**Six-axis table-top robot arm with a two-finger gripper**

**Who needs it and why**
- Teaching labs and small workshops that want to program pick-and-place and machine tending on an ordinary bench.
- They need real reach and payload, and an arm they can open and repair themselves.

**What it must do**
- Carry 1.9 kg on the bare tool flange, or 0.8 kg held in the gripper. The two are never combined.
- Reach at least 560 mm from the vertical axis to the tool flange.
- Turn at least 300° about its base.
- Move every joint at 50°/s or more under load.
- Return to a taught point within 1 mm.
- Open the gripper at least 50 mm, with its gripping faces staying parallel.

**Where it stands**
- Bolted to a workbench with M8 bolts.
- What stands on the bench, cables apart, fits within 190 × 360 mm.
- At most 14 kg.
- Indoors, dry, 15 to 30 °C.

**Power and control**
- One outside 24 V, 200 W supply; no separate control cabinet.
- Commands from a host over RS-485.
- A stop button on the unit and an input for an outside stop. Either one cuts power to all joints and the gripper.

**Volume and maker**
- 200 a year.
- The maker is a small robotics firm with machining, printing, painting and assembly in house. Its regular suppliers cover sheet metal, castings, mouldings, extrusions, gear cutting, heat treatment, grinding, circuit boards and standard drive parts.

# The design

**What the shoulder can afford**

The worst pose is the arm stretched out level. I choose 305 mm from shoulder to elbow, 222.6 mm on to the wrist and 36.3 mm to the flange. With the shoulder 64.2 mm in front of the vertical axis, the reach is 628 mm.

At the flange, 1.9 kg puts 1.9 × 9.81 × 0.564 = 10.5 N m on the shoulder. My mass estimate for the links adds about 13.5 N m, so J2 must hold 24 N m. The gripper with 0.8 kg comes to about 20 N m.

A 57 mm stepper of 1.2 N m could drive J2 through two 4:1 belt stages, but that gives 1.2 × 16 × 0.96² = 17.7 N m even at standstill. A 50:1 planetary gearbox gives 25 N m rated and 37 N m peak. That margin is thin, and it decides where the other motors go.

- **J3 motor.** It weighs 0.79 kg. At the elbow it would add 0.79 × 9.81 × 0.225 = 1.7 N m and overload J2. It sits 80 mm up the arm instead and drives the elbow 1:1 through a 15 mm HTD belt.
- **J5 motor.** A geared 42 mm motor at the wrist would cost J2 about 2 N m more than a screw motor behind the elbow. The screw runs through a hollow J4 shaft and pulls a belt to the wrist.

**Base and shoulder**

J1 carries no weight in its direction of turning, only inertia. I round that up to 2 kg m² at full stretch, so 8 N m reaches 60°/s in about 0.26 s. A motor in line under the spindle would raise the arm by most of the 85 mm of motor and gearbox. It stands 128 mm behind the axis instead, and an XL belt under the base plate adds 4:1 to its 10:1.

The arm tilts the J1 bearings with about 30 N m. Two 32009 taper bearings, 46 mm between middles, see 650 N each from that. J2 has two 30206. On J1 to J5 a shim pack, 0.2 to 0.8 mm thick, sets the preload, so it doesn't depend on how tight the screws are.

The J2 gearbox drives the spindle by a 14 mm keyed shaft. At peak the key presses with 37 / 0.007 = 5,300 N on 20 × 2 mm, or 132 MPa, which 6061-T6 bears, as it yields at about 275 MPa. The spindle alone locates the gearbox. Its support plate floats on its screws until the shaft is home, so the two don't fight.

**Elbow and hollow forearm**

The upper arm is one 12 mm plate, 66 mm wide and 42 mm at the waist. Even the full 24 N m gives only 24,000 / 3,528 = 7 MPa there, against a fatigue strength of about 95 MPa.

J3 needs at most about 8 N m against 11.5 rated. The elbow hangs on one side, in a 30204 taper bearing preloaded against a needle thrust set. A pair of tapers would make the joint wider.

J4 runs in two needle bearings. Aluminium is no raceway, so a hardened 100Cr6 sleeve is pressed onto the shaft. A 28 mm motor gives 13.73 × 2.8 = 38.4:1 and 2 N m. The loaded gripper, bent square to the forearm, asks for about 1.45 N m.

J5's screw has 4 mm lead and its pulley 15 teeth, so the ratio is 76.2 / 4 = 19.05:1, again for 2 N m. The belt pulls 37 mm off the screw and would cock the carrier. Two 6 mm rods with bushes 28 mm apart hold it square.

J6 drives the flange directly at 19.2:1. One taper bearing there would take thrust only one way, so I use a double-row 3003 ball bearing.

**Gripper**

Fingers on single pivots would tilt by 64° over the travel. A parallelogram keeps the pads parallel. One servo turns a toothed link that meshes with the other, and the gap runs from 0 to 57 mm. At 0.8 N m rated, each pad presses with at least 0.8 / (2 × 0.032) = 12.5 N. At a friction of 0.6 that holds 15 N against a weight of 7.8 N.

**How 200 a year are made**

- **Structure:** 6061-T6, milled or turned. Castings would need tooling for some twenty shapes and would still have to be bored for bearings.
- **Covers, box and ducts:** printed PETG. Cable ways get 45° roofs so that they print without support.
- **J1, J4 and J5 pulleys:** turned, then hobbed with a stock module 1.5 hob.
- **Gripper plates and links:** laser-cut, with the links' pivots reamed to run on bronze bushes.
- **Fingers and pads:** moulded, since they must flex and grip.
- **Bought:** steppers with drivers on their tails, servo, bearings, belts, small pulleys and switches. With the drivers on the motors, one controller board in the box behind the base is enough.

**Cables**

The leads run in braided sleeves from two glands, past the shoulder, up a duct beside the J3 belt and up another on the forearm. Free loops between clips are there to let the joints turn; their lengths are to be tried over each joint's whole travel. Sockets and glands sit in a fixed panel of the tray, so the box cover lifts off the wiring. Only the stop button's lead comes with it, and that is long enough to stand the cover beside the tray.

**Assembly and service**

1. Build the J1 bearings and spindle, screw them to the base plate, then fit the drive and the box.
2. Build the turret aside with the upper arm, and fix it with eight M6 screws.
3. Fit the J3 bearing housing and motor to the arm, then push in the finished elbow and forearm.
4. Slide on the J3 pinion with its belt round it. The cover's screw bosses leave 0.7 mm beside the pinion's flanges, so the belt can't go on alone.
5. Screw the gripper on whole. A spanner reaches its four hexagon screws under the servo.

**Check against the brief**

- **1.9 kg on the flange:** not met. J3's torque suffices, 8 of 11.5 N m. J2's is to be tested: its 24 of 25 N m rests on my mass estimate, and J3's brake and pinion bearings, at a guessed 0.5 kg, add 0.5 × 9.81 × 0.08 = 0.4 N m. The belt also loads the J3 gearbox's output bearing beyond its catalogue figure, although the gearbox reaches to 13.5 mm from the belt's middle. That makes it a wearing part, so before release the pinion must get bearings of its own and take only torque from the gearbox, at some cost in width and weight. The J3 belt pulls 8 / 0.0223 = 360 N on its 15 mm of width, and its life at that is to be tested. A load centred more than about 30 mm beyond the flange also uses up J2's margin.
- **0.8 kg in the gripper:** not met. Grip and torque suffice, but this load too waits for the J3 pinion's own bearings, and the belt is to be tested.
- **Reach:** met, 628 mm.
- **Turn:** the joint turns 340°; whether the cable loop follows to both ends is to be tested. J1 has no hard stop, so only the controller guards that loop; before release it needs one just past ±170°.
- **Speed:** 60°/s on the slowest joints by the motors' estimated torque; to be tested.
- **Repeatability:** not met as drawn, and to be tested. The J1 pulley's grooves are 0.06 mm wider than the belt's teeth, worth 0.06 × 628 / 48.5 = 0.8 mm at the flange if the play isn't taken up, and the gearboxes' backlash comes on top. A usual 15 arcminutes in J1's gearbox adds 0.00436 × 628 / 4 = 0.7 mm, and the same in J2's is worth 0.00436 × 564 = 2.5 mm where the arm stands balanced over the shoulder. The controller must therefore end every move to a taught point slowly and with each joint always turning the same way, which costs a little time and isn't in the model yet. Near balance that may not keep J2 on one side of its play, so J2 also needs a gearbox with well under 1 / 564 rad, or 6 arcminutes.
- **Gripper opening:** met, 57 mm with parallel pads.
- **Bench space:** met, 169 × 320 mm over sockets and button.
- **Bolting down:** met, four M8 bolts through steel sleeves, so the printed surround isn't squeezed.
- **Mass:** to be weighed. I estimate 12.5 kg as drawn; brakes, pinion bearings and gripper spring, at a guessed 1 kg, make it 13.5 of 14 kg.
- **Supply:** no separate cabinet is needed. The six joints at rated torque and speed give about 58 W at their shafts; whether they, the losses and the brakes' own draw stay within 200 W is to be tested.
- **Host and stop:** planned for, but the controller board's circuit isn't drawn here and is to be tested. A socket takes RS-485 and the outside stop loop. Button and loop both open the relay that feeds motors and servo, and it must feed the brakes too.
- **Indoor use:** the bearings are greased and unsealed for the most part, which suits a dry room only. PETG near warm motors is to be tested.
- **Opening and repair:** met for covers, motors and gripper, which are all held by screws. The pressed bearings need a press or puller, and changing the belts is still to be tried.

One weak spot I can't accept: no joint has a brake, so after a stop the arm sinks, the grip is lost and the arm must be homed. Before release J2 and J3 need brakes that close without power but can be released by hand to free anyone caught, and the gripper a spring that holds the 0.8 kg alone; whether the wrist still sinks is to be tested. Still to be worked out are room for the brakes, since the drivers take up the motors' tails; a spring that presses each pad with clearly more than 7.8 / (2 × 0.6) = 6.5 N, where the load would just slip, over the whole travel and still lets the servo open; and a coupling that brings the J3 pinion its torque but keeps the belt's pull off the gearbox. The model still lacks these brakes, the gripper spring, the J3 pinion's own bearings, J1's hard stop and the J2 gearbox with less play.

Some further weak spots stay open. At J5's 3.2 N m peak the belt pulls 264 N, just over the 256 N it is good for, so its driver's current must be cut until J5 peaks below 256 × 0.0121 = 3.1 N m. The J3 and J5 pivots are one-sided with their belts outside the bearing, so their preload must be worked out for peak torque and needs testing there. And only the controller keeps J3 under 30° while J4 is beyond ±105°, or the forearm's cover would touch the upper arm; that rule, and homing from a roughly square elbow, must be proved before release.

design.py (build123d, millimetres) builds the pieces and their assembly, and ends with product, the parts list, where each made piece names the folder of its shop programs. Its other words: bodies: what moves as one, the first standing still; joins: how the copies of a body hold; joints: a tree, each at 0 in the pose drawn; holds_by: the pair that keeps a setting, or hand, or load; stops: copies that meet at the end of a range; loops: pins that close a linkage; couples: gears, screws, belts and cables; cables: drawn only; order: each copy with the way it comes from, and how far; show: about six seconds of the product at work; stands: false if it is held, hung or bolted down; mounted: what a wall, door or bench holds; bends: pressed aside as the other moves; yearly: how many are made in a year; spec: the ratings, loads, sizes and flows of such a product; drives: what moves each axis; tools: tool points with their payload; unit: two parts of one bought reducer or screw. Part 1 of 4:

FILE: design.py
"""Six-axis table-top robot arm with geared steppers and a two-finger gripper."""

import math
from functools import cache
from typing import NamedTuple

from build123d import *


RIGHT, LEFT, FRONT, BACK, UP, DOWN = (1, 0, 0), (-1, 0, 0), (0, 1, 0), (0, -1, 0), (0, 0, 1), (0, 0, -1)
ON_TOP, BELOW = (Align.CENTER, Align.CENTER, Align.MIN), (Align.CENTER, Align.CENTER, Align.MAX)

# ---------------------------------------------------------------- axes
SHOULDER_OFFSET, SHOULDER_HEIGHT = 64.2, 169.8
UPPER_ARM, FOREARM_LENGTH, FLANGE = 305, 222.6, 36.3
POSE = {"J1": 0, "J2": -6, "J3": -82, "J4": -15, "J5": 119, "J6": 68, "grip": 42}
LIMITS = {"J1": (-170, 170), "J2": (-44, 90), "J3": (-89, 54), "J4": (-165, 165), "J5": (-105, 122), "J6": (-155, 155), "grip": (1, 65)}
# J2 and J3 trip their switches 2 degrees before their stops. From a roughly square elbow the axes home one at a time, in the order J2, J6, J5, J4, J3, J1,
# and each backs off to 0 before the next starts. The controller keeps J3 under 30 while J4 is beyond +-105, where the forearm's cover faces the upper arm.
J3_SQUARE = 90  # J3 counts from a right-angled elbow

BASE = Location()
TURRET = Rot(0, 0, POSE["J1"])
SHOULDER = TURRET * Pos(0, SHOULDER_OFFSET, SHOULDER_HEIGHT)
ARM = SHOULDER * Rot(-POSE["J2"], 0, 0)
ARM_END = ARM * Pos(0, 0, UPPER_ARM)
ELBOW = ARM_END * Rot(-POSE["J3"] - J3_SQUARE, 0, 0)
FOREARM = ELBOW * Rot(0, 0, POSE["J4"])
FORK = FOREARM * Pos(0, 0, FOREARM_LENGTH)
WRIST = FORK * Rot(POSE["J5"], 0, 0)
HAND = WRIST * Rot(0, 0, POSE["J6"])
GRIPPER = HAND * Pos(0, 0, FLANGE)

# ---------------------------------------------------------------- fits and fasteners
FIT, PRESS, CUP_PRESS = 0.04, 0.02, 0.03  # a pilot is this much smaller than its bore, a fixed cone's seat larger, and a cup's seat smaller
SLIDE, SEAT_TAPER = 0.02, 2  # the cone that sets a preload slides on a seat this much smaller than its bore, which leads up to the fixed cone's
LEAD_IN = 0.5
PILOT_RELIEF = 0.5  # a recess is that much deeper than its pilot is long, so that only the flange bears
SHIM = 0.5  # DIN 988 packs of 0.2 to 0.8 set the preload of J1 to J5, so that their screws clamp solid
CLEARANCE = {2: 2.4, 2.2: 2.6, 2.5: 2.9, 2.9: 3.4, 3: 3.4, 4: 4.5, 5: 5.5, 6: 6.6}
COUNTERBORE = {2.2: 5, 2.5: 4.8, 2.9: 6.2, 3: 6.2, 4: 7.5, 6: 11}
PITCH = {2: 0.4, 2.5: 0.45, 3: 0.5, 4: 0.7, 5: 0.8, 6: 1}
CAP_HEAD = {2: 3.8, 2.5: 4.5, 3: 5.5, 4: 7, 5: 8.5, 6: 10}
HEX_KEY = {2: 1.5, 2.5: 2, 3: 2.5, 4: 3, 5: 4, 6: 5}
SUNK_HEAD, SUNK_BELOW = 2.24, 0.2  # a countersunk head's diameter in threads, and how far it lies under the face
CAP, BUTTON, SUNK, HEX, SET, POINTED, TAPPING = "ISO4762", "ISO7380", "ISO10642", "ISO4017", "ISO4026", "ISO4027", "TAPPING"
HEX_HEAD, POINT_TIP = {3: (5.5, 2)}, 0.4  # across flats and high; the flat on a set screw's 90 degree point
KEY_W, KEY_L, KEY_SUNK, KEY_ROOM = 3, 20, 1.8, 1.4  # DIN 6885 A, with the keyways' depths in shaft and hub
CLIP_W, CLIP_T, CLIP_EYE, CLIP_END = 10, 1.2, 8, 5  # nylon P-clips; the eye lies that far from the cable


def polar(radius, angle):
    return radius * math.cos(math.radians(angle)), radius * math.sin(math.radians(angle))


def apart(first, second, distance):
    """The angle between two points on those radii that lie so far from each other."""
    return math.degrees(math.acos((first**2 + second**2 - distance**2) / (2 * first * second)))


def circle_z(z, diameter, count, start=0, at=(0, 0)):
    """Points evenly spaced about an axis along z."""
    return [(at[0] + x, at[1] + y, z) for x, y in (polar(diameter / 2, start + 360 * k / count) for k in range(count))]


def circle_x(x, diameter, count, start=0):
    """Points evenly spaced about the x axis."""
    return [(x, y, z) for y, z, _ in circle_z(0, diameter, count, start)]


def seats(way, points):
    """Planes at the points, facing that way."""
    return [Plane(point, z_dir=way) for point in points]


def radial(radius, z, angles):
    """Planes that face away from the z axis."""
    return [Plane((*polar(radius, angle), z), z_dir=(*polar(1, angle), 0)) for angle in angles]


class Screws(NamedTuple):
    """A set of like screws. Each seat lies on the outer face of what they hold, grip away from the tapped piece; sink lowers the head.

    All that go into tapped metal are set with medium thread locker.
    """

    name: str
    standard: str
    m: float
    length: float
    body: str
    frame: Location
    seats: list
    grip: float = 0
    sink: float = 0

    @property
    def drop(self):
        return self.sink + SUNK_BELOW * (self.standard == SUNK)

    def places(self, depth=0, frame=BASE):
        return [frame.inverse() * self.frame * Location(seat.offset(-depth)) for seat in self.seats]


# ---------------------------------------------------------------- bought units
class Taper(NamedTuple):
    code: str
    bore: float
    outside: float
    width: float
    cone: float
    cup: float
    rollers: int
    grams: int


J1_BEARING = Taper("32009", 45, 75, 20, 20, 15.5, 23, 330)
J2_BEARING = Taper("30206", 30, 62, 17.25, 16, 14, 16, 200)
J3_BEARING = Taper("30204", 20, 47, 15.25, 14, 12, 15, 120)
J5_BEARING = Taper("30203", 17, 40, 13.25, 12, 11, 13, 75)


class Needle(NamedTuple):
    code: str
    bore: float
    outside: float
    width: float
    needles: int
    grams: int
    washer: float = 0


J4_NEEDLE = Needle("B1616", 25.4, 31.75, 25.4, 28, 42)
J3_THRUST = Needle("AXK3552", 35, 52, 4, 24, 28, 1)
J4_THRUST = J5_THRUST = Needle("NTA1625", 25.4, 39.7, 3.6, 20, 16, 0.8)
THRUST_NEEDLE, THRUST_ROOM, BACKING_T = 2, 0.5, 3.2  # a recess is that much wider than its washer; a TRD washer is thick enough to overhang a bore
TIP_BEARING, TIP_SEAT = (8, 16, 5), 15.99  # 688, in an N7 seat
J6_BEARING, J6_JOURNAL = (17, 35, 14), 17.01  # 3003 on a k5 seat: two rows of balls back to back, which take pull, push and tilt
CIRCLIP_GROOVE, CIRCLIP_T, CIRCLIP_BACK, CIRCLIP_LUG, CIRCLIP_GAP, CIRCLIP_EYE = (16.2, 1.1), 1, 2.3, 3.8, 3.3, 1.7  # DIN 471, 17 x 1


def cup_seat(outside):
    return round(outside - CUP_PRESS, 2)


class Motor(NamedTuple):
    """A stepper with its gearbox and its driver. The mounting face lies on z = 0, the shaft points up."""

    name: str
    frame: float
    gear_d: float
    gear_l: float
    adapter: float
    stack: float
    pilot: tuple
    shaft: tuple
    key: tuple
    circle: float
    m: float
    tapped: float
    grams: tuple  # gearbox, stepper, shaft
    ratio: float = 1


J1_MOTOR = Motor("closed-loop stepper 42 x 40, 1.7 A, 0.42 N m, planetary gearbox 10:1", 42.3, 42, 31, 14, 40, (25, 2), (8, 25), (3, 16), 36, 4, 10, (220, 280, 72), 10)
J2_MOTOR = Motor("closed-loop stepper 57 x 52, 2.8 A, 1.2 N m, planetary gearbox 50:1", 57, 57, 50, 20, 52, (40, 3), (14, 35), (5, 25), 66.67, 4, 10, (680, 660, 242), 50)
J3_MOTOR = Motor("closed-loop stepper 42 x 48, 2 A, 0.59 N m, planetary gearbox 50:1", 42.3, 42, 44, 14, 48, (25, 2), (8, 25), (3, 16), 36, 4, 10, (280, 390, 102), 50)
J4_MOTOR = Motor("closed-loop stepper 28 x 51, 0.67 A, 0.12 N m, planetary gearbox 13.73:1", 28, 28, 31, 8, 51, (16, 2), (6, 20), (), 22, 3, 4, (75, 170, 30), 13.73)
J5_MOTOR = Motor("closed-loop stepper 42 x 40, 1.7 A, 0.42 N m, with lead screw Tr8 x 4 (P2), 200 long", 42.3, 0, 0, 0, 40, (22, 2), (8, 200), (), 43.84, 3, 4.5, (0, 280, 66))
J6_MOTOR = Motor("closed-loop stepper 35 x 26, 0.8 A, 0.14 N m, planetary gearbox 19.2:1", 35.3, 32, 23.5, 8, 26, (20, 3), (6, 20), (), 26, 3, 4, (115, 150, 30), 19.2)
END_CAP, BOARD_GAP, BOARD_T, PLUG_H = 8, 2.5, 1.6, 4.4
DRIVER_POSTS, POST_D, POST_TOP, LID_T, LID_WINDOW = 1.03, 5, 2, 1.2, (4, 9)  # the posts' circle as a share of the frame; J1's driver has a lid
ROTOR_SHARE, CARRIER_SHARE, ROTOR_SHAFT, AIR_GAP = 0.52, 0.58, 5, 0.2  # rotor and planet carrier as shares of frame and gearbox
SHAFT_FLAT = 2.5  # flat of the 6 mm shafts, from the axis
SCREW_LEAD = 4  # Tr8 x 4, two starts
NUT_FLANGE, NUT_T, NUT_BARREL, NUT_L, NUT_CIRCLE = 22, 3.5, 10.2, 15, 16


class Belt(NamedTuple):
    """A toothed belt on two pulleys: the first at the origin, the second along x."""

    form: str
    pitch: float
    teeth: int
    first: int
    second: int
    width: float
    land: float  # under the pitch line
    back: float  # over the pitch line
    tooth: tuple  # half a tooth: along the belt, under the land

    def radius(self, teeth):
        return teeth * self.pitch / (2 * math.pi)

    def outside(self, teeth):
        return round(2 * (self.radius(teeth) - self.land), 2)

    @property
    def centres(self):
        r1, r2, centres = self.radius(self.first), self.radius(self.second), self.pitch * self.teeth
        for _ in range(30):
            lean = math.asin((r1 - r2) / centres)
            centres = (self.pitch * self.teeth - r1 * (math.pi + 2 * lean) - r2 * (math.pi - 2 * lean)) / (2 * math.cos(lean))
        return centres

    @property
    def lean(self):
        return math.asin((self.radius(self.first) - self.radius(self.second)) / self.centres)

    def shift(self, groove):
        """How far along the upper run a tooth lies, if the second pulley has a groove at that angle."""
        return (self.centres * math.cos(self.lean) + self.radius(self.second) * (math.pi / 2 - self.lean - math.radians(groove))) % self.pitch

    def first_groove(self, groove):
        """The angle of a groove of the first pulley, if the second has one at that angle."""
        return math.degrees(math.pi / 2 - self.lean - self.shift(groove) / self.radius(self.first))


XL = dict(form="XL", pitch=5.08, land=0.254, back=0.776, tooth=((0.693, 1.27), (1.285, 0)))  # polyurethane with steel cords, for about 27 N a mm of width
J1_BELT = Belt(teeth=90, first=15, second=60, width=12.7, **XL)
J3_BELT = Belt("HTD 5M", 5, 118, 28, 28, 15, 0.57, 1.17, ((0.6, 2.06), (1.4, 1.3), (1.52, 0)))
J4_BELT = Belt(teeth=42, first=10, second=28, width=9.5, **XL)
J5_BELT = Belt(teeth=75, first=15, second=15, width=9.5, **XL)
XL_MODULE, XL_ANGLE, XL_GROOVE = 1.5, 20, 1.65  # the grooves of the made pulleys come from the stock hob nearest to the belt's pitch
XL_PLAY = {60: 0.09, 28: 0.36, 15: 0.5}  # by the number of teeth: each groove is 0.06 wider than the belt's tooth where they bear, and 0.25 at most at the rim


def groove_shift(teeth):
    """The hob's shift that puts the grooves' floor XL_GROOVE under the belt's pitch line."""
    return round((J1_BELT.radius(teeth) - XL_GROOVE) / XL_MODULE - teeth / 2 + 1.25, 2)


class Pulley(NamedTuple):
    """A bought pulley. The middle of its teeth lies on z = 0, its hub below. Each belt has one without flanges, over which it slides off."""

    belt: Belt
    bore: float
    flange: float
    hub_d: float
    hub_l: float
    keyed: bool
    grams: int
    material: str = "aluminium 6061"

    @property
    def half(self):
        return self.belt.width / 2 + 0.5 + PULLEY_FLANGE * bool(self.flange)

    @property
    def screw_z(self):
        return -self.half - self.hub_l / 2 if self.hub_l else 0

    @property
    def screw_thread(self):
        """The radii between which the set screw's thread runs: from the hub or a groove, to the keyway or the bore."""
        groove = self.belt.outside(self.belt.first) / 2 - self.belt.tooth[0][1] - 0.1
        return self.hub_d / 2 or groove, self.bore / 2 + KEY_ROOM * self.keyed

    def screw_seat(self, length):
        """The set screw stands on the key, or on the shaft's flat."""
        return radial(length + (self.bore / 2 - KEY_SUNK + KEY_W if self.keyed else SHAFT_FLAT), self.screw_z, [0])


PULLEY_FLANGE, PULLEY_SCREW = 1, 3
J1_PINION = Pulley(J1_BELT, 8, 29, 19, 8, True, 19)
J3_PINION = Pulley(J3_BELT, 8, 48, 0, 0, True, 190, "steel C45")
J3_PULLEY = Pulley(J3_BELT, 10, 0, 0, 0, True, 160, "steel C45")
J4_PINION = Pulley(J4_BELT, 6, 19, 13, 6, False, 7)
J5_IDLER = Pulley(J5_BELT, 8, 26.4, 0, 0, False, 16)

SWITCH_L, SWITCH_H, SWITCH_T, SWITCH_FOOT, SWITCH_HOLES = 19.8, 10.2, 6.4, 2.9, 9.5  # subminiature microswitch
SWITCH_HINGE, SWITCH_LEVER, SWITCH_LIFT = (-8.6, 7.6), 16, 12.5
SWITCH_TOUCH, SWITCH_PRESSED, SWITCH_TAG = 5, 8, 6.4  # a cam ends there on the lever and so far over the holes: every switch has tripped (8.8 +-0.8), and the lever bottoms at 7.6
V3_L, V3_H, V3_T, V3_HOLES = 27.8, 15.9, 10.3, ((-11.1, 5.15), (11.1, -5.15))  # V3 microswitch
V3_TAB, V3_COMMON = 8, -9
V3_HINGE, V3_LEVER, V3_LIFT = (-11.5, 8.2), 44, 6.9  # the 50 mm lever is trimmed to pass under the platform


def switch_at(face, cam_radius, angle, turning, nose=0, facing_cam=0):
    """The place of a switch on a face square to a joint, whose cam ends its turn at that angle; it may be turned to face the cam's round nose."""
    turned_over = Location() if turning > 0 else Pos(0, 0, SWITCH_T) * Rot(0, 180, 0)
    return face * Rot(0, 0, angle + 90) * Pos(0, -cam_radius) * Rot(0, 0, turning * facing_cam) * Pos(-turning * SWITCH_TOUCH, -nose - SWITCH_PRESSED) * turned_over


def switch_screws(name, body, place, turning=1):
    z, way = (SWITCH_T, UP) if turning > 0 else (0, DOWN)
    return Screws(name, CAP, 2, 10, body, place, seats(way, [(side * SWITCH_HOLES / 2, 0, z) for side in (-1, 1)]), SWITCH_T)


class Clip(NamedTuple):
    """A P-clip that ends a cable's loop. Its place lies on the mounting face under the cable, which runs along y; the screw is at +x."""

    d: float
    body: str
    place: Location

    def screw(self, name, length, under=0):
        return Screws(name, BUTTON, 4, length, self.body, self.place, seats(UP, [(self.d / 2 + CLIP_EYE, 0, 2 * CLIP_T)]), 2 * CLIP_T + under)


HARNESS_D, BRANCH_D = 10, 7


# ---------------------------------------------------------------- base
PLATE_BOTTOM, PLATE_TOP, PLATE_EDGE = 22, 32, 1
NOSE_R, TAIL_HALF, TAPER_END, BOX_FRONT = 73, 48, -150, -180
SPINDLE_HOLE, PINION_HOLE = 56, 40
TABLE_BOLT, TABLE_BOLTS, TABLE_BOSS = 9, [(side * x, y) for side in (-1, 1) for x, y in ((44.5, 44.5), (52, -54))], 17
TABLE_SLEEVE = (8.4, 13)  # steel sleeves carry the table bolts' squeeze past the printed surround
SURROUND_WALL, SURROUND_BOSS = 6, 12
BOX_W, BOX_BACK, BOX_R, BOX_WALL, TRAY_TOP, BOX_TOP = 160, -245, 8, 3, 30, 124
BOX_EDGE, BOX_BEVEL = 5, 16
BOX_POST, BOX_POST_TOP, BOX_POST_Y, BOX_PLAY, BOX_INSERT = 9, 42, 19, 0.2, (3, 4, 5)  # posts that the cover is screwed to from its sides
BOX_MID = (BOX_FRONT + BOX_BACK) / 2
PANEL_X, PANEL_Y, PANEL_TOP, SOCKET_Y = 30, -214, 105, -200  # the tray's far corner rises as a panel for sockets and glands, so that the cover lifts off the wiring
LABEL_W, LABEL_T, LABEL_FOOT, LABEL_END = 142, 0.5, 92, -197
BOARD_L, BOARD_W, BOARD_Z, BOARD_POST = 132, 54, 11, 8
BOARD_HOLES = [(x, y) for x in (-61, 61) for y in (-15, 15)] + [(-22, 10.5), (22, 10.5)]
BOARD_PLUGS = {**{f"J{k + 1}": (18.8 * (2.5 - k), 21.5) for k in range(6)}, "supply": (52, 0), "stop": (51, 11.5), "servo": (-11, 5.5), "host": (-46, 8.5)}
BUTTON_AT = Location(Plane((56, BOX_BACK, 70), z_dir=BACK))
BUTTON_D, BUTTON_TRAVEL, PANEL_PLAY = 19, 2.5, 0.2
SOCKET_D, SOCKET_PINS, SOCKET_Z = 16, {"Supply": 4, "Host": 6}, {"Supply": 55, "Host": 90}  # GX16
SOCKETS = {use: Location(Plane((BOX_W / 2 - BOX_WALL, SOCKET_Y, z), x_dir=UP, z_dir=RIGHT)) for use, z in SOCKET_Z.items()}
GLAND_D, GLAND_BORE, GLAND_L, GLAND_THREAD = 20, 11, 26, 8  # M20 cable glands
GLANDS = [Location(Plane((48, BOX_FRONT, z), x_dir=RIGHT, z_dir=FRONT)) for z in (88, 52)]

SURROUND_SCREWS = Screws("Surround screw", CAP, 4, 20, "base", BASE, seats(DOWN, [(side * x, y, 0) for side in (-1, 1) for x, y in ((20, 64), (67, 0), (42, -165))]), PLATE_BOTTOM, 10)
TRAY_SCREWS = Screws("Tray screw", CAP, 4, 20, "base", BASE, seats(DOWN, [(x, BOX_FRONT + SURROUND_BOSS, 0) for x in (-27, 27)]), PLATE_BOTTOM, 10)
BOARD_SCREWS = Screws("Board screw", TAPPING, 2.9, 9.5, "base", BASE, seats(UP, [(x, BOX_MID + y, BOARD_Z + BOARD_T) for x, y in BOARD_HOLES]), BOARD_T)
BOX_SCREWS = Screws("Box screw", SUNK, 3, 8, "base", BASE, [Plane((side * BOX_W / 2, BOX_MID + y, BOX_POST_TOP - BOX_POST / 2), z_dir=(side, 0, 0)) for side, y in ((-1, -BOX_POST_Y), (-1, BOX_POST_Y), (1, -BOX_POST_Y))], BOX_WALL + BOX_PLAY)

# ---------------------------------------------------------------- J1
J1_HOUSING_D, J1_HOUSING_Z, J1_SHOULDER_BORE = 90, (30, 98), 66
J1_CONES, J1_SEAT, J1_JOURNAL = (32.5, 98.5), cup_seat(J1_BEARING.outside), J1_BEARING.bore - SLIDE
J1_CUPS = (J1_CONES[0] + J1_BEARING.width, J1_CONES[1] - J1_BEARING.width)
J1_FLAT, J1_FLAT_FOOT = 43.5, 44
J1_FLANGE_D, J1_SPIGOT_D, J1_PULLEY_Z = 52, 25, (5, 19)
PLATFORM_BOTTOM, PLATFORM_TOP, J1_SPINDLE_TOP = J1_CONES[1] + SHIM, 111, 102
J1_BELT_Z, J1_MOTOR_Y = sum(J1_PULLEY_Z) / 2, -J1_BELT.centres
J1_MOUNT_W, J1_MOUNT_L, J1_MOUNT_TOP, TENSION_TRAVEL = 64, 60, 38, 4
J1_MOTOR_TURN = -45
J1_MOTOR_AT = Pos(0, J1_MOTOR_Y, J1_MOUNT_TOP) * Rot(180, 0, J1_MOTOR_TURN)
BLOCK_W, BLOCK_SIDE, BLOCK_GAP = 42, 10, 2
BLOCK_Y = J1_MOTOR_Y + J1_MOUNT_L / 2 + BLOCK_GAP + BLOCK_SIDE / 2
J1_BELT_AT, J1_GROOVE = Pos(0, J1_MOTOR_Y, J1_BELT_Z) * Rot(0, 0, 90), -90
J1_PINION_AT = J1_BELT_AT * Rot(0, 0, J1_BELT.first_groove(J1_GROOVE)) * Rot(180, 0, 0)
J1_SWITCH = Location(Plane((0, -J1_FLAT, sum(J1_CUPS) / 2), x_dir=UP, z_dir=BACK))
J1_CAM_R, J1_HOME = 50.3, 255  # the cam screw presses the lever's end in by 4 of its 5 mm

J1_HOUSING = [(J1_HOUSING_Z[0], J1_SEAT, LEAD_IN), (J1_HOUSING_Z[0], J1_HOUSING_D - FIT, LEAD_IN), (J1_HOUSING_Z[1], J1_HOUSING_D - FIT, LEAD_IN), (J1_HOUSING_Z[1], J1_SEAT, LEAD_IN),
              (J1_CUPS[1], J1_SEAT), (J1_CUPS[1], J1_SHOULDER_BORE), (J1_CUPS[0], J1_SHOULDER_BORE), (J1_CUPS[0], J1_SEAT)]
J1_SPINDLE = [(J1_BELT_Z, 0), (J1_BELT_Z, J1_SPIGOT_D - FIT, LEAD_IN), (J1_PULLEY_Z[1], J1_SPIGOT_D - FIT), (J1_PULLEY_Z[1], J1_FLANGE_D, LEAD_IN), (J1_CONES[0], J1_FLANGE_D, LEAD_IN),
              (J1_CONES[0], J1_BEARING.bore + PRESS), (J1_CUPS[0], J1_BEARING.bore + PRESS), (J1_CUPS[0] + SEAT_TAPER, J1_JOURNAL), (J1_SPINDLE_TOP, J1_JOURNAL, LEAD_IN), (J1_SPINDLE_TOP, 0)]
J1_PULLEY = [(J1_PULLEY_Z[0], J1_SPIGOT_D, LEAD_IN), (J1_PULLEY_Z[0], J1_BELT.outside(J1_BELT.second)), (J1_PULLEY_Z[1], J1_BELT.outside(J1_BELT.second)), (J1_PULLEY_Z[1], J1_SPIGOT_D, LEAD_IN)]

J1_HOUSING_SCREWS = Screws("J1 housing screw", SUNK, 4, 16, "base", BASE, seats(DOWN, circle_z(PLATE_BOTTOM, 82.5, 8, 22.5)), J1_HOUSING_Z[0] - PLATE_BOTTOM)
J1_PULLEY_SCREWS = Screws("J1 pulley screw", CAP, 6, 16, "turret", TURRET, seats(DOWN, circle_z(J1_PULLEY_Z[0], 39, 4, 45)), J1_PULLEY_Z[1] - J1_PULLEY_Z[0], 6.5)
J1_MOTOR_SCREWS = Screws("J1 motor screw", SUNK, 4, 12, "base", BASE, seats(DOWN, circle_z(PLATE_TOP, J1_MOTOR.circle, 4, 45 + J1_MOTOR_TURN, (0, J1_MOTOR_Y))), J1_MOUNT_TOP - PLATE_TOP)
J1_MOUNT_SCREWS = Screws("J1 mount screw", CAP, 4, 14, "base", BASE, seats(UP, [(x, J1_MOTOR_Y + y, J1_MOUNT_TOP) for x in (-26, 26) for y in (-22, 22)]), J1_MOUNT_TOP - PLATE_TOP)
BLOCK_SCREWS = Screws("Tension block screw", CAP, 4, 20, "base", BASE, seats(UP, [(x, BLOCK_Y, PLATE_TOP + BLOCK_SIDE) for x in (-15, 15)]), BLOCK_SIDE)
J1_TENSION_SCREWS = Screws("J1 tension screw", SET, 4, BLOCK_SIDE + BLOCK_GAP, "base", BASE, seats(FRONT, [(x, BLOCK_Y + BLOCK_SIDE / 2, PLATE_TOP + 4) for x in (-6, 6)]))
J1_PINION_SCREW = Screws("J1 pinion screw", SET, 3, 4, "J1 pinion", J1_PINION_AT, J1_PINION.screw_seat(4))
J1_SWITCH_SCREWS = Screws("J1 switch screw", CAP, 3, 16, "base", J1_SWITCH, seats(UP, [(x, y, V3_T) for x, y in V3_HOLES]), V3_T)
J1_CAM = Screws("J1 cam screw", CAP, 4, 10, "turret", TURRET, seats(DOWN, circle_z(PLATFORM_BOTTOM, 2 * J1_CAM_R, 1, J1_HOME - LIMITS["J1"][1])))
PLATFORM_SCREWS = Screws("Platform screw", BUTTON, 6, 20, "turret", TURRET, seats(UP, circle_z(PLATFORM_TOP, 35, 8, 22.5)), PLATFORM_TOP - J1_SPINDLE_TOP)

# ---------------------------------------------------------------- J2, about the shoulder's axis
DECK = PLATFORM_TOP - SHOULDER_HEIGHT
J2_HOUSING_X, J2_HOUSING_R, J2_FOOT, J2_SHOULDER_BORE, J2_WAIST = (-36.5, -4), 38, (-41, 27), 55, 10
J2_CUPS = (J2_HOUSING_X[0] + J2_BEARING.cup, J2_HOUSING_X[1] - J2_BEARING.cup - SHIM)
J2_CONES = (J2_CUPS[0] - J2_BEARING.width, J2_CUPS[1] + J2_BEARING.width)
J2_SPINDLE_END = J2_CONES[1] + SHIM
ARM_X, ARM_W, ARM_BORE = (-52, -40), 66, 38
ARM_WAIST, WAIST_Z, WAIST_R = 42, (112, 132, 262, 282), 20  # the arm narrows behind its cover
J2_FLANGE_X, J2_FLANGE_D = -63, 64
J2_KEY_TOP, KEY_ACCESS = 9.3, 3.2
RING_T, RING_D, RING_CAM, RING_NOSE, RING_FILLET, J2_HOME, J2_FACING = 5, 42, 31, 4, 5.5, -90, 60  # the cam presses its lever 0.4 a degree
J2_STOP_R, J2_STOP_ANGLE, RING_LUG, RING_HEEL = 36.5, J2_HOME - 17, 35.5, J2_HOME - 45  # the cam passes inside a screw's head, which stops the lug behind it
J2_MOTOR_X = 8
J2_MOTOR_AT = SHOULDER * Location(Plane((J2_MOTOR_X, 0, 0), x_dir=UP, z_dir=LEFT))
J2_SHAFT_AT = ARM * Location(Plane((J2_MOTOR_X, 0, 0), x_dir=FRONT, z_dir=LEFT))
SUPPORT_X, SUPPORT_GAP, SUPPORT_R = (J2_MOTOR_X + J2_MOTOR.gear_l - 12, J2_MOTOR_X + J2_MOTOR.gear_l), 24, 6
CRADLE_D = J2_MOTOR.gear_d + 0.6  # the spindle locates the gearbox: it and its support float on their screws, which are tightened once the shaft is home
SUPPORT_OUTLINE = [(-42, DECK), (14, DECK), (15, -36), (31, -28), (31, 31), (-31, 31)]
PLATFORM_R, PLATFORM_CORNER = J1_HOUSING_D / 2, 8
PLATFORM_OUTLINE = [(-38, 0), (38, 0), (60, 16), (60, 80), (38, 92), (-38, 92)]
SPACER_OUTLINE, SPACER_FIN = [(-40, -42), (-17, -42), (-17, -35.5), (-31.5, -21), (-40, -21)], (4, 26, 22)  # the fin's thickness, length and top
SADDLE_R, SADDLE_W, SADDLE_H, SADDLE_ANGLES = 31, 11, 9, (195, 285)
J2_SWITCH = SHOULDER * switch_at(Location(Plane.YZ.offset(J2_HOUSING_X[1])), RING_CAM - RING_NOSE, J2_HOME, 1, RING_NOSE, J2_FACING)
J2_DOWEL, J2_DOWELS = (5, 12), [(-20, y, DECK) for y in (-34, 2)]

J2_SPINDLE = [(J2_FLANGE_X, J2_MOTOR.shaft[0], LEAD_IN), (J2_FLANGE_X, J2_FLANGE_D, 1), (ARM_X[0], J2_FLANGE_D, LEAD_IN), (ARM_X[0], ARM_BORE - FIT), (J2_CONES[0], ARM_BORE - FIT, LEAD_IN),
              (J2_CONES[0], J2_BEARING.bore + PRESS), (J2_CUPS[0], J2_BEARING.bore + PRESS), (J2_CUPS[0] + SEAT_TAPER, J2_BEARING.bore - SLIDE), (J2_SPINDLE_END, J2_BEARING.bore - SLIDE, LEAD_IN),
              (J2_SPINDLE_END, J2_MOTOR.shaft[0], LEAD_IN)]

J2_HOUSING_SCREWS = Screws("J2 housing screw", SUNK, 6, 25, "turret", SHOULDER, seats(DOWN, [(x, y, PLATFORM_BOTTOM - SHOULDER_HEIGHT) for x in (-28, -13) for y in (-25, 14)]), PLATFORM_TOP - PLATFORM_BOTTOM)
SUPPORT_SCREWS = Screws("J2 support screw", CAP, 6, 16, "turret", SHOULDER, seats(DOWN, [(sum(SUPPORT_X) / 2, y, PLATFORM_BOTTOM - SHOULDER_HEIGHT) for y in (-32, 4)]), PLATFORM_TOP - PLATFORM_BOTTOM, 6.5)
J2_MOTOR_SCREWS = Screws("J2 motor screw", CAP, 4, 16, "turret", SHOULDER, seats(LEFT, circle_x(SUPPORT_X[0], J2_MOTOR.circle, 4, 45)), SUPPORT_X[1] - SUPPORT_X[0], 4.2)
TIE_SCREWS = Screws("J2 tie screw", CAP, 4, 70, "turret", SHOULDER, seats(RIGHT, [(SUPPORT_X[1], -34, -35), (SUPPORT_X[1], -22, -37)]), SUPPORT_X[1] - J2_HOUSING_X[1])
J2_FLANGE_SCREWS = Screws("J2 flange screw", CAP, 4, 16, "upper arm", ARM, seats(LEFT, circle_x(J2_FLANGE_X, 50, 8, 22.5)), ARM_X[0] - J2_FLANGE_X, 4.2)
RING_SCREWS = Screws("J2 ring screw", SUNK, 3, 12, "upper arm", ARM, seats(RIGHT, circle_x(J2_SPINDLE_END + RING_T, 23, 4, 45)), RING_T)
J2_KEY_SCREW = Screws("J2 key screw", SET, 4, 5, "upper arm", ARM, seats(FRONT, [(sum(J2_CUPS) / 2, J2_MOTOR.shaft[0] / 2 + 2 + 5, 0)]))
J2_STOP = Screws("J2 stop screw", CAP, 6, 12, "turret", SHOULDER, seats(RIGHT, circle_x(J2_HOUSING_X[1], 2 * J2_STOP_R, 1, J2_STOP_ANGLE)))
J2_SWITCH_SCREWS = switch_screws("J2 switch screw", "turret", J2_SWITCH)
SADDLE_SCREWS = Screws("Saddle screw", CAP, 3, 12, "turret", TURRET, seats(UP, [(*polar(SADDLE_R, angle), PLATFORM_TOP + SADDLE_H) for angle in SADDLE_ANGLES]), SADDLE_H, 3.5)
SADDLE_CLIP = Clip(HARNESS_D, "turret", TURRET * Rot(0, 0, sum(SADDLE_ANGLES) / 2) * Pos(SADDLE_R + HARNESS_D / 2 + CLIP_EYE, 0, PLATFORM_TOP + SADDLE_H) * Rot(0, 0, 180))
DECK_CLIP = Clip(BRANCH_D, "turret", TURRET * Pos(40, -12, PLATFORM_TOP) * Rot(0, 0, 180))
SADDLE_CLIP_SCREW, DECK_CLIP_SCREW = SADDLE_CLIP.screw("Saddle clip screw", 18, SADDLE_H), DECK_CLIP.screw("Deck clip screw", 8)

# ---------------------------------------------------------------- J3, about the elbow's axis
J3_MOTOR_Z, J3_MOTOR_TURN = UPPER_ARM - J3_BELT.centres, -45
J3_MOUNT = ARM * Pos(0, 0, J3_MOTOR_Z)
J3_MOUNT_X, J3_MOUNT_W, J3_MOUNT_BOSS, J3_MOTOR_X = (-55.5, -34), 62, 48, -51.5  # the gearbox reaches right up to its pinion
J3_MOTOR_AT = J3_MOUNT * Rot(J3_MOTOR_TURN, 0, 0) * Location(Plane((J3_MOTOR_X, 0, 0), x_dir=UP, z_dir=LEFT))
J4_HOUSING_W, J4_HOUSING_Z, J4_HOUSING_EDGE = 45, (-28, 33), 1.5
J3_FLANGE_X, J3_FLANGE_D, J3_PILOT = -J4_HOUSING_W / 2 - 5, 56, (20, 2)
J3_CUP_X, J3_CUP_D, J3_WEB_BORE, J3_RELIEF = (-50, J3_FLANGE_X - J3_THRUST.width), 52, 36, (41, 1)  # the web backs the whole of the thrust washer, and is relieved for the rollers
J3_CUP_BACK = J3_CUP_X[1] - 3
J3_CONE_BACK = J3_CUP_BACK - J3_BEARING.width
J3_SPINDLE_END = J3_CONE_BACK - SHIM
RETAINER_T, RETAINER_D, J3_SHAFT_D, J3_BELT_X = 3, 28, J3_PULLEY.bore, -65
KEY_SEAT, KEY_TOP = J3_SHAFT_D / 2 - KEY_SUNK, J3_SHAFT_D / 2 + KEY_ROOM
J3_SHAFT_X, J3_KEYS = (-76.5, -J4_HOUSING_W / 2 + J3_PILOT[1]), {"spindle": (-35.5, 28), "pulley": (-64, KEY_L)}  # middle and length
J3_BELT_AT, J3_GROOVE = J3_MOUNT * Location(Plane((J3_BELT_X, 0, 0), x_dir=UP, z_dir=LEFT)), POSE["J3"] + J3_SQUARE
J3_PINION_AT = J3_BELT_AT * Rot(0, 0, J3_BELT.first_groove(J3_GROOVE) % (360 / J3_BELT.first))  # its set screw faces the elbow, between the belt's runs
J3_PULLEY_AT = ELBOW * Location(Plane((J3_BELT_X, 0, 0), x_dir=UP, z_dir=LEFT))
COVER_X, COVER_WALL, SPACER_FLOOR, COVER_SKIN, COVER_EDGE, COVER_BOSS, COVER_SCREW_Y = (-83, -75), 3, 2.6, 2.5, 4, 7.4, 27.5
BELT_WAY = J3_MOUNT_BOSS + 1.4
HARNESS_DUCT, HARNESS_AT, HARNESS_BORE, HARNESS_Z = [(-52, -32), (-65, -45), (-75, -45), (-75, -32)], (-68, -38), HARNESS_D + 0.4, (J3_MOTOR_Z - 6, UPPER_ARM)
J3_CAM_AT, J3_CAM_PIN, J3_CAM_END, J3_FACING, J3_STOP_R, J3_STOP_M = (30, 27), (8, 32), ARM_X[1] + 1, 35, 37.5, 5  # a pin presses the lever 0.4 a degree, and then meets a screw's head
J3_CAM_R, J3_HOME = math.hypot(*J3_CAM_AT), math.degrees(math.atan2(J3_CAM_AT[1], J3_CAM_AT[0])) - LIMITS["J3"][1] - J3_SQUARE
J3_STOP_ANGLE = J3_HOME - apart(J3_CAM_R, J3_STOP_R, (J3_CAM_PIN[0] + CAP_HEAD[J3_STOP_M]) / 2)
J3_SWITCH = ARM_END * switch_at(Location(Plane.YZ.offset(ARM_X[1])), J3_CAM_R, J3_HOME, -1, J3_CAM_PIN[0] / 2, J3_FACING)
J3_SHOULDER_X = J3_CUP_X[1] - 1

J3_CUP = [(J3_CUP_X[0], cup_seat(J3_BEARING.outside), LEAD_IN), (J3_CUP_X[0], J3_CUP_D - FIT, LEAD_IN), (ARM_X[1], J3_CUP_D - FIT), (ARM_X[1], ARM_W, LEAD_IN), (J3_CUP_X[1], ARM_W, LEAD_IN),
          (J3_CUP_X[1], J3_WEB_BORE, 0.3), (J3_CUP_BACK + J3_RELIEF[1], J3_WEB_BORE), (J3_CUP_BACK + J3_RELIEF[1], J3_RELIEF[0]), (J3_CUP_BACK, J3_RELIEF[0]), (J3_CUP_BACK, cup_seat(J3_BEARING.outside))]
J3_SPINDLE = [(J3_SPINDLE_END, J3_SHAFT_D, LEAD_IN), (J3_SPINDLE_END, J3_BEARING.bore - SLIDE, LEAD_IN), (J3_SHOULDER_X, J3_BEARING.bore - SLIDE), (J3_SHOULDER_X, J3_THRUST.bore - FIT, LEAD_IN), (J3_FLANGE_X, J3_THRUST.bore - FIT),
              (J3_FLANGE_X, J3_FLANGE_D, LEAD_IN), (-J4_HOUSING_W / 2, J3_FLANGE_D, LEAD_IN), (-J4_HOUSING_W / 2, J3_PILOT[0] - FIT), (J3_SHAFT_X[1], J3_PILOT[0] - FIT, LEAD_IN), (J3_SHAFT_X[1], J3_SHAFT_D, LEAD_IN)]
J3_RETAINER = [(J3_SPINDLE_END - RETAINER_T, J3_SHAFT_D + 0.2), (J3_SPINDLE_END - RETAINER_T, RETAINER_D, 0.3), (J3_SPINDLE_END, RETAINER_D, 0.3), (J3_SPINDLE_END, J3_SHAFT_D + 0.2)]
J3_SHAFT = [(J3_SHAFT_X[0], 0), (J3_SHAFT_X[0], J3_SHAFT_D - FIT, LEAD_IN), (J3_SHAFT_X[1], J3_SHAFT_D - FIT, LEAD_IN), (J3_SHAFT_X[1], 0)]

J3_MOTOR_SCREWS = Screws("J3 motor screw", SUNK, 4, 10, "upper arm", J3_MOUNT, seats(LEFT, circle_x(J3_MOUNT_X[0], J3_MOTOR.circle, 4, 45 + J3_MOTOR_TURN)), J3_MOTOR_X - J3_MOUNT_X[0])
J3_MOUNT_SCREWS = Screws("J3 mount screw", CAP, 4, 14, "upper arm", J3_MOUNT, seats(RIGHT, [(J3_MOUNT_X[1], y, z) for y in (-24, 24) for z in (-24, 24)]), J3_MOUNT_X[1] - ARM_X[1])
J3_CUP_SCREWS = Screws("J3 cup screw", BUTTON, 3, 16, "upper arm", ARM_END, seats(RIGHT, circle_x(J3_CUP_X[1], 59, 6, 30)), J3_CUP_X[1] - ARM_X[1])
J3_FLANGE_SCREWS = Screws("J3 flange screw", CAP, 3, 12, "elbow", ELBOW, seats(LEFT, circle_x(J3_SHOULDER_X, 27.4, 6)), -J4_HOUSING_W / 2 - J3_SHOULDER_X, 3.2)  # inside the thrust washers
RETAINER_SCREWS = Screws("J3 retainer screw", CAP, 2.5, 8, "elbow", ELBOW, seats(LEFT, circle_x(J3_SPINDLE_END - RETAINER_T, 15, 4, 45)), RETAINER_T)
J3_SHAFT_SCREW = Screws("J3 shaft screw", SET, 3, 6, "elbow", ELBOW, seats(DOWN, [((J3_FLANGE_X - J4_HOUSING_W / 2) / 2, 0, -(J3_SHAFT_D - FIT) / 2 - 6)]))
J3_PINION_SCREW = Screws("J3 pinion screw", SET, 3, 6, "J3 pinion", J3_PINION_AT, J3_PINION.screw_seat(6))
J3_PULLEY_SCREW = Screws("J3 pulley screw", SET, 3, 6, "elbow", J3_PULLEY_AT, J3_PULLEY.screw_seat(6))
SPACER_SCREWS = Screws("Arm spacer screw", BUTTON, 3, 10, "upper arm", ARM, seats(LEFT, [(ARM_X[0] - SPACER_FLOOR, y, z) for y in (-10, 10) for z in (130, 260)]), SPACER_FLOOR)
COVER_SCREWS = Screws("Arm cover screw", TAPPING, 2.9, 13, "upper arm", ARM, seats(LEFT, [(COVER_X[0], side * COVER_SCREW_Y, J3_MOTOR_Z + k * J3_BELT.centres / 4) for side in (-1, 1) for k in range(5)]), COVER_X[1] - COVER_X[0], 4)
J3_STOP = Screws("J3 stop screw", CAP, J3_STOP_M, 8, "upper arm", ARM_END, seats(RIGHT, circle_x(ARM_X[1], 2 * J3_STOP_R, 1, J3_STOP_ANGLE)))
J3_SWITCH_SCREWS = switch_screws("J3 switch screw", "upper arm", J3_SWITCH, -1)

# ---------------------------------------------------------------- J4, along the forearm from the elbow
J4_SHAFT_Z, J4_SHAFT_BORE, J4_NECK = (-48, 73), 14, 22
J4_FLOORS = (J4_HOUSING_Z[0] + BACKING_T - J4_THRUST.washer, J4_HOUSING_Z[1] - BACKING_T + J4_THRUST.washer - SHIM)  # of the recesses for the thick washers and the shim
J4_NEEDLES = (J4_FLOORS[0] + LEAD_IN, J4_FLOORS[1] - LEAD_IN - J4_NEEDLE.width)
J5_MOUNT_Z, J5_MOUNT_D = (-51, J4_HOUSING_Z[0] - J4_THRUST.width), 58
J4_HUB_Z, J4_COLLAR_D = (J4_HOUSING_Z[1] + J4_THRUST.width, 47, 53), 40
J4_MOTOR_Y, J4_BELT_Z = J4_BELT.centres, 42
J4_MOUNT_W, J4_SHELF_Z, J4_MOUNT_FOOT, J4_MOUNT_SLOPE, J4_MOUNT_TOE, J4_MOUNT_KNEE, J4_SLOT = 36, (24, 29), -8, 16, 31, 41, 2
J4_MOUNT_EAR = 33  # takes the J3 cam pin
J4_MOTOR_AT = ELBOW * Pos(0, J4_MOTOR_Y, J4_SHELF_Z[0]) * Rot(0, 0, 180)
J4_BELT_AT, J4_GROOVE = ELBOW * Pos(0, J4_MOTOR_Y, J4_BELT_Z) * Rot(0, 0, -90), POSE["J4"] + 90
J4_PINION_AT = J4_BELT_AT * Rot(0, 0, J4_BELT.first_groove(J4_GROOVE))
J4_CAM_R, J4_CAM_H, J4_HOME = 25, 3, -6
J4_SWITCH = ELBOW * Location(Plane((J4_HOUSING_W / 2, 0, J5_MOUNT_Z[1] + J4_CAM_H + SWITCH_PRESSED), x_dir=BACK, z_dir=RIGHT))

J4_RACEWAY, J4_SLEEVE_Z = J4_NEEDLE.bore - 0.02, (J5_MOUNT_Z[1], J4_HUB_Z[0] - LEAD_IN)  # the needles run on a hardened sleeve
J4_SHAFT = [(J4_SHAFT_Z[0], J4_SHAFT_BORE, LEAD_IN), (J4_SHAFT_Z[0], J4_NEEDLE.bore - FIT, LEAD_IN), (J4_SLEEVE_Z[0], J4_NEEDLE.bore - FIT), (J4_SLEEVE_Z[0], J4_NECK - FIT),
            (J4_SHAFT_Z[1], J4_NECK - FIT, LEAD_IN), (J4_SHAFT_Z[1], J4_SHAFT_BORE, LEAD_IN)]
J4_SLEEVE = [(J4_SLEEVE_Z[0], J4_NECK - 2 * FIT, LEAD_IN), (J4_SLEEVE_Z[0], J4_RACEWAY, LEAD_IN), (J4_SLEEVE_Z[1], J4_RACEWAY, LEAD_IN), (J4_SLEEVE_Z[1], J4_NECK - 2 * FIT, LEAD_IN)]
J4_HUB = [(J4_HUB_Z[0], J4_NECK, LEAD_IN), (J4_HUB_Z[0], J4_BELT.outside(J4_BELT.second)), (J4_HUB_Z[1], J4_BELT.outside(J4_BELT.second)), (J4_HUB_Z[1], J4_COLLAR_D),
          (J4_HUB_Z[2], J4_COLLAR_D, LEAD_IN), (J4_HUB_Z[2], J4_NECK, LEAD_IN)]
J5_MOTOR_MOUNT = [(J5_MOUNT_Z[0], J5_MOTOR.pilot[0] + FIT, LEAD_IN), (J5_MOUNT_Z[0], J5_MOUNT_D, 1), (J5_MOUNT_Z[1], J5_MOUNT_D, LEAD_IN), (J5_MOUNT_Z[1], J4_NEEDLE.bore, LEAD_IN),
                  (J4_SHAFT_Z[0], J4_NEEDLE.bore), (J4_SHAFT_Z[0], J5_MOTOR.pilot[0] + FIT)]
J4_SHAFT_R, J4_NECK_R = (J4_NEEDLE.bore - FIT) / 2, (J4_NECK - FIT) / 2
DIMPLE_PILOT = (1.5, 2.5)  # motor mount, hub and housing are keyed to the shaft, round and along it, by set screws whose points sit in dimples


def dimple(m):
    """The diameter of a dimple's mouth."""
    return m - 1


def shaft_screws(name, m, length, z, radius, second):
    """Two pointed set screws in dimples of the J4 shaft: one at -x, and one at the second angle."""
    return Screws(name, POINTED, m, length, "forearm", FOREARM, radial(radius - (dimple(m) - POINT_TIP) / 2 + length, z, [180, second]))


J4_MOUNT_SCREWS = Screws("J4 mount screw", CAP, 4, 10, "elbow", ELBOW, seats(FRONT, [(x, J4_MOUNT_KNEE, z) for x in (-11, 11) for z in (-2, 8)]), J4_MOUNT_KNEE - J4_HOUSING_W / 2, 14.5)
J4_MOTOR_SCREWS = Screws("J4 motor screw", CAP, 3, 8, "elbow", ELBOW, seats(UP, circle_z(J4_SHELF_Z[1], J4_MOTOR.circle, 4, 45, (0, J4_MOTOR_Y))), J4_SHELF_Z[1] - J4_SHELF_Z[0])
J4_PINION_SCREW = Screws("J4 pinion screw", SET, 3, 4, "J4 pinion", J4_PINION_AT, J4_PINION.screw_seat(4))
J4_HUB_SCREWS = shaft_screws("J4 hub screw", 4, 10, 49.5, J4_NECK_R, 270)
J5_MOUNT_SCREWS = shaft_screws("J5 mount screw", 5, 16, -40, J4_SHAFT_R, 90)
J5_MOTOR_SCREWS = Screws("J5 motor screw", CAP, 3, 20, "forearm", FOREARM, seats(UP, circle_z(J5_MOUNT_Z[1], J5_MOTOR.circle, 4, 45)), J5_MOUNT_Z[1] - J5_MOUNT_Z[0], 3.2)
J4_CAM = Screws("J4 cam screw", CAP, J4_CAM_H, 6, "forearm", FOREARM, seats(UP, circle_z(J5_MOUNT_Z[1], 2 * J4_CAM_R, 1, J4_HOME - LIMITS["J4"][0])))
J4_SWITCH_SCREWS = switch_screws("J4 switch screw", "elbow", J4_SWITCH)
ELBOW_CLIP = Clip(HARNESS_D, "elbow", ELBOW * Location(Plane((15, -J4_HOUSING_W / 2, 29), x_dir=DOWN, z_dir=BACK)))
ELBOW_CLIP_SCREW = ELBOW_CLIP.screw("Elbow clip screw", 8)

# ---------------------------------------------------------------- J5
J5_HALF_X, J5_HALF_Y, J5_HOUSING_Z, J5_BEVEL = 23.5, 24, (J4_HUB_Z[2], 150), 10
WINDOW_Z, WINDOW_HALF, WINDOW_FLOOR, WINDOW_R, LEAD_SCREW_HOLE = (76.5, 144), 18.5, -16, 5.5, 10
ROD_D, ROD_L, ROD_HOLE, RODS, BUSH = 6, 96, 6.02, [(17.5, -6.5), (17.5, 6.5)], (8, 6)
J5_RADIUS = J5_BELT.radius(J5_BELT.second)
CARRIER_RATE, CARRIER_MID = -math.radians(J5_RADIUS), 114.3  # mm a degree; the carrier's place with a straight wrist

CARRIER = FOREARM * Pos(0, 0, CARRIER_MID + CARRIER_RATE * POSE["J5"])
CARRIER_T, CARRIER_X, CARRIER_R, CARRIER_ARM = 12, (-15, 23), 5.5, (30, 40, -6)  # the arm's step, end and inner side
TAIL_X, TAIL_W, TAIL_END = 12.5, 24, -28  # the belt pulls 37 off the screw, so each rod has two bushes, 28 apart
BUSH_Z = (TAIL_END, CARRIER_T / 2 - BUSH[1])
TAIL_WAY_X, TAIL_WAY_W, TAIL_WAY_R, OVERRUN = TAIL_X - 0.3, 28.4, 3.1, 0.3  # the way's end stops the carrier before the switch's lever bottoms
TAIL_WAY_Z = round(CARRIER_MID + CARRIER_RATE * LIMITS["J5"][1] + TAIL_END - OVERRUN, 1)
RISER_X, RISER_W, TRIP_Z, TRIP_PIN, TRIP_SLOT = -10, 7, 21, (4, 30), 6
CARRIER_TOP = TRIP_Z + RISER_W / 2
CLAMP_T, CLAMP_X, JAW_GROOVE = 2.5, 24, (2.6, 1.4)  # the jaw's grooves take six of the belt's teeth
CLAMP_SEAT, CLAMP_JAW = -round(J5_RADIUS + J5_BELT.back, 1), -round(J5_RADIUS - J5_BELT.land, 1)
JAW_PHASE = (FOREARM_LENGTH + math.pi * J5_RADIUS - CARRIER_MID) % J5_BELT.pitch
JAW_GROOVES = [JAW_PHASE + k * J5_BELT.pitch for k in range(-2, 5)]
TRIP_ENDS = [CARRIER_MID + CARRIER_RATE * limit + TRIP_Z for limit in LIMITS["J5"][::-1]]
J5_BELT_X, IDLER_Z = 35.25, FOREARM_LENGTH - J5_BELT.centres
IDLER_BLOCK, IDLER_COLLAR, IDLER_SLOT, IDLER_PLAY, IDLER_WASHER = (5, 42.6, 15), 11, 3, 0.1, (4.3, 9, 0.8)
IDLER_STUD = (J5_BELT_X - J5_IDLER.half - IDLER_PLAY, J5_BELT_X + J5_IDLER.half + IDLER_PLAY)
J5_BELT_AT, J5_GROOVE = FOREARM * Location(Plane((J5_BELT_X, 0, IDLER_Z), x_dir=UP, z_dir=RIGHT)), POSE["J5"] - 90
J6_HOUSING_W, J6_HOUSING_Z, J6_HOUSING_EDGE = 45, (-20, 20), 1
BEARING_ARM_X, BEARING_ARM_FOOT, BEARING_ARM_HOLE = (-35.5, -J5_HALF_X), 94, (24, 180)
# The wrist's journal is one piece with its housing. A taper bearing in the arm's boss is preloaded against a needle thrust set on the arm's inner face
J5_BOSS_X, J5_THRUST_X, J5_WEB_BORE, J5_RELIEF = -39.5, -J6_HOUSING_W / 2 - J5_THRUST.width, 26, (34, 0.6)
J5_CUP_BACK = J5_BOSS_X + J5_BEARING.cup
J5_CONE_BACK = J5_CUP_BACK - J5_BEARING.width
POST_END, POST_SHOULDER = J5_CONE_BACK - SHIM - 1, J5_THRUST_X - 0.5
CAP_X, CAP_D, CAP_EDGE, CAP_SKIRT = (-46, J5_BOSS_X - 0.5), 45, 1.5, 38
WRIST_PULLEY_X, WRIST_HUB_D, WRIST_SPIGOT = (J6_HOUSING_W / 2, 29.5, 41), 19, (7, 3)
SIDE_X, SIDE_FOOT, SIDE_WALL, SIDE_SKIN, SIDE_EDGE, SIDE_BOSS = (J5_HALF_X, 40.5, 47), 53.5, 2.4, 2, 3.5, 6
DUCT_X, DUCT_Y, DUCT_Z, DUCT_W = (-4, SIDE_X[1]), -34, (56, 146), 11  # the duct for the wrist's leads
SPOUT_R, SPOUT_Z, SPOUT_ANGLE, SPOUT_WALL = 3 * BRANCH_D, 81, 75, 5  # a spout at the duct's foot turns the sleeve outward, over the J4 belt and pinion
DUCT_AT, DUCT_BORE, BRANCH_Z, BRANCH_BORE, BRANCH_R = (DUCT_X[1] - DUCT_W / 2, (DUCT_Y - J5_HALF_Y) / 2), BRANCH_D + 0.2, DUCT_Z[0] + DUCT_W / 2, 4, 7
RAMP_Z, RAMP_ANGLE = 132, 42  # a ramp at its top throws the wrist's loop to the outside of the fork, clear of the J6 motor's swing
SPOUT_Y, RAMP_X = DUCT_AT[1] - SPOUT_R, DUCT_AT[0] + SPOUT_R
J5_SWITCH = FOREARM * Location(Plane((BEARING_ARM_X[0], SWITCH_TOUCH, TRIP_ENDS[0] - OVERRUN - TRIP_PIN[0] / 2 - SWITCH_PRESSED), x_dir=BACK, z_dir=LEFT))
J5_SWITCH_LIFT = 4.8
ARM_DOWEL, ARM_DOWELS = (3, 10), [(-J5_HALF_X, -19, 114), (-J5_HALF_X, 19, 130)]

J5_CAP = [(CAP_X[0], CLEARANCE[4]), (CAP_X[0], CAP_D, CAP_EDGE), (CAP_X[1], CAP_D, LEAD_IN), (CAP_X[1], CAP_SKIRT), (J5_CONE_BACK - SHIM, CAP_SKIRT),
          (J5_CONE_BACK - SHIM, J5_BEARING.bore + SLIDE, 0.3), (POST_END, J5_BEARING.bore + SLIDE), (POST_END, CLEARANCE[4])]
J5_PULLEY = [(WRIST_PULLEY_X[0] - WRIST_SPIGOT[1], 0), (WRIST_PULLEY_X[0] - WRIST_SPIGOT[1], WRIST_SPIGOT[0] - FIT, LEAD_IN), (WRIST_PULLEY_X[0], WRIST_SPIGOT[0] - FIT), (WRIST_PULLEY_X[0], WRIST_HUB_D, LEAD_IN),
             (WRIST_PULLEY_X[1], WRIST_HUB_D), (WRIST_PULLEY_X[1], J5_BELT.outside(J5_BELT.second)), (WRIST_PULLEY_X[2], J5_BELT.outside(J5_BELT.second)), (WRIST_PULLEY_X[2], 0)]

J5_HOUSING_SCREWS = shaft_screws("J5 housing screw", 5, 12, 63, J4_NECK_R, 90)
ROD_SCREWS = Screws("Rod screw", SET, 3, 3, "forearm", FOREARM, seats(RIGHT, [(x + ROD_D / 2 + 3, y, z) for x, y in RODS for z in (57.5, 147)]))
NUT_SCREWS = Screws("Lead nut screw", BUTTON, 3, 10, "carrier", CARRIER, seats(DOWN, circle_z(-CARRIER_T / 2 - NUT_T, NUT_CIRCLE, 2, 90)), NUT_T)
CLAMP_SCREWS = Screws("Belt clamp screw", BUTTON, 3, 8, "carrier", CARRIER, seats(BACK, [(27, CLAMP_SEAT - CLAMP_T, z) for z in (-1.5, 9.25, 20)]), CLAMP_T)
IDLER_SCREWS = Screws("Idler block screw", BUTTON, 4, 12, "forearm", FOREARM, seats(RIGHT, [(J5_HALF_X + IDLER_BLOCK[0], y, IDLER_Z) for y in (-17.5, 17.5)]), IDLER_BLOCK[0])
IDLER_SCREW = Screws("J5 idler screw", BUTTON, 4, 8, "forearm", FOREARM, seats(RIGHT, [(IDLER_STUD[1] + IDLER_WASHER[2], 0, IDLER_Z)]), IDLER_WASHER[2])
BEARING_ARM_SCREWS = Screws("Bearing arm screw", SUNK, 4, 14, "forearm", FOREARM, seats(RIGHT, [(WINDOW_FLOOR, y, z) for y in (-13, 13) for z in (106, 122, 138)]), WINDOW_FLOOR + J5_HALF_X)
POST_SCREW = Screws("J5 post screw", SUNK, 4, 16, "wrist", WRIST, seats(LEFT, [(CAP_X[0], 0, 0)]), POST_END - CAP_X[0])
WRIST_PULLEY_SCREWS = Screws("J5 pulley screw", CAP, 3, 22, "wrist", WRIST, seats(RIGHT, circle_x(WRIST_PULLEY_X[2], 12.4, 2)), WRIST_PULLEY_X[2] - WRIST_PULLEY_X[0], 3.2)
SIDE_SCREWS = Screws("Side cover screw", CAP, 3, 25, "forearm", FOREARM, seats(RIGHT, [(SIDE_X[2], y, z) for y in (-20.7, 20.7) for z in (58, 141)]), SIDE_X[2] - SIDE_X[0], 3.5)
SIDE_TOP_SCREWS = Screws("Side cover top screw", TAPPING, 2.2, 9.5, "forearm", FOREARM, seats(RIGHT, [(SIDE_X[2], y, FOREARM_LENGTH) for y in (-20.7, 20.7)]), SIDE_X[2] - SIDE_X[1], 3.5)
J5_SWITCH_SCREWS = switch_screws("J5 switch screw", "forearm", J5_SWITCH)

# ---------------------------------------------------------------- J6, along the tool axis from the wrist centre
J6_WALL_Z, J6_ROOM = (-3.5, 3), 32.5
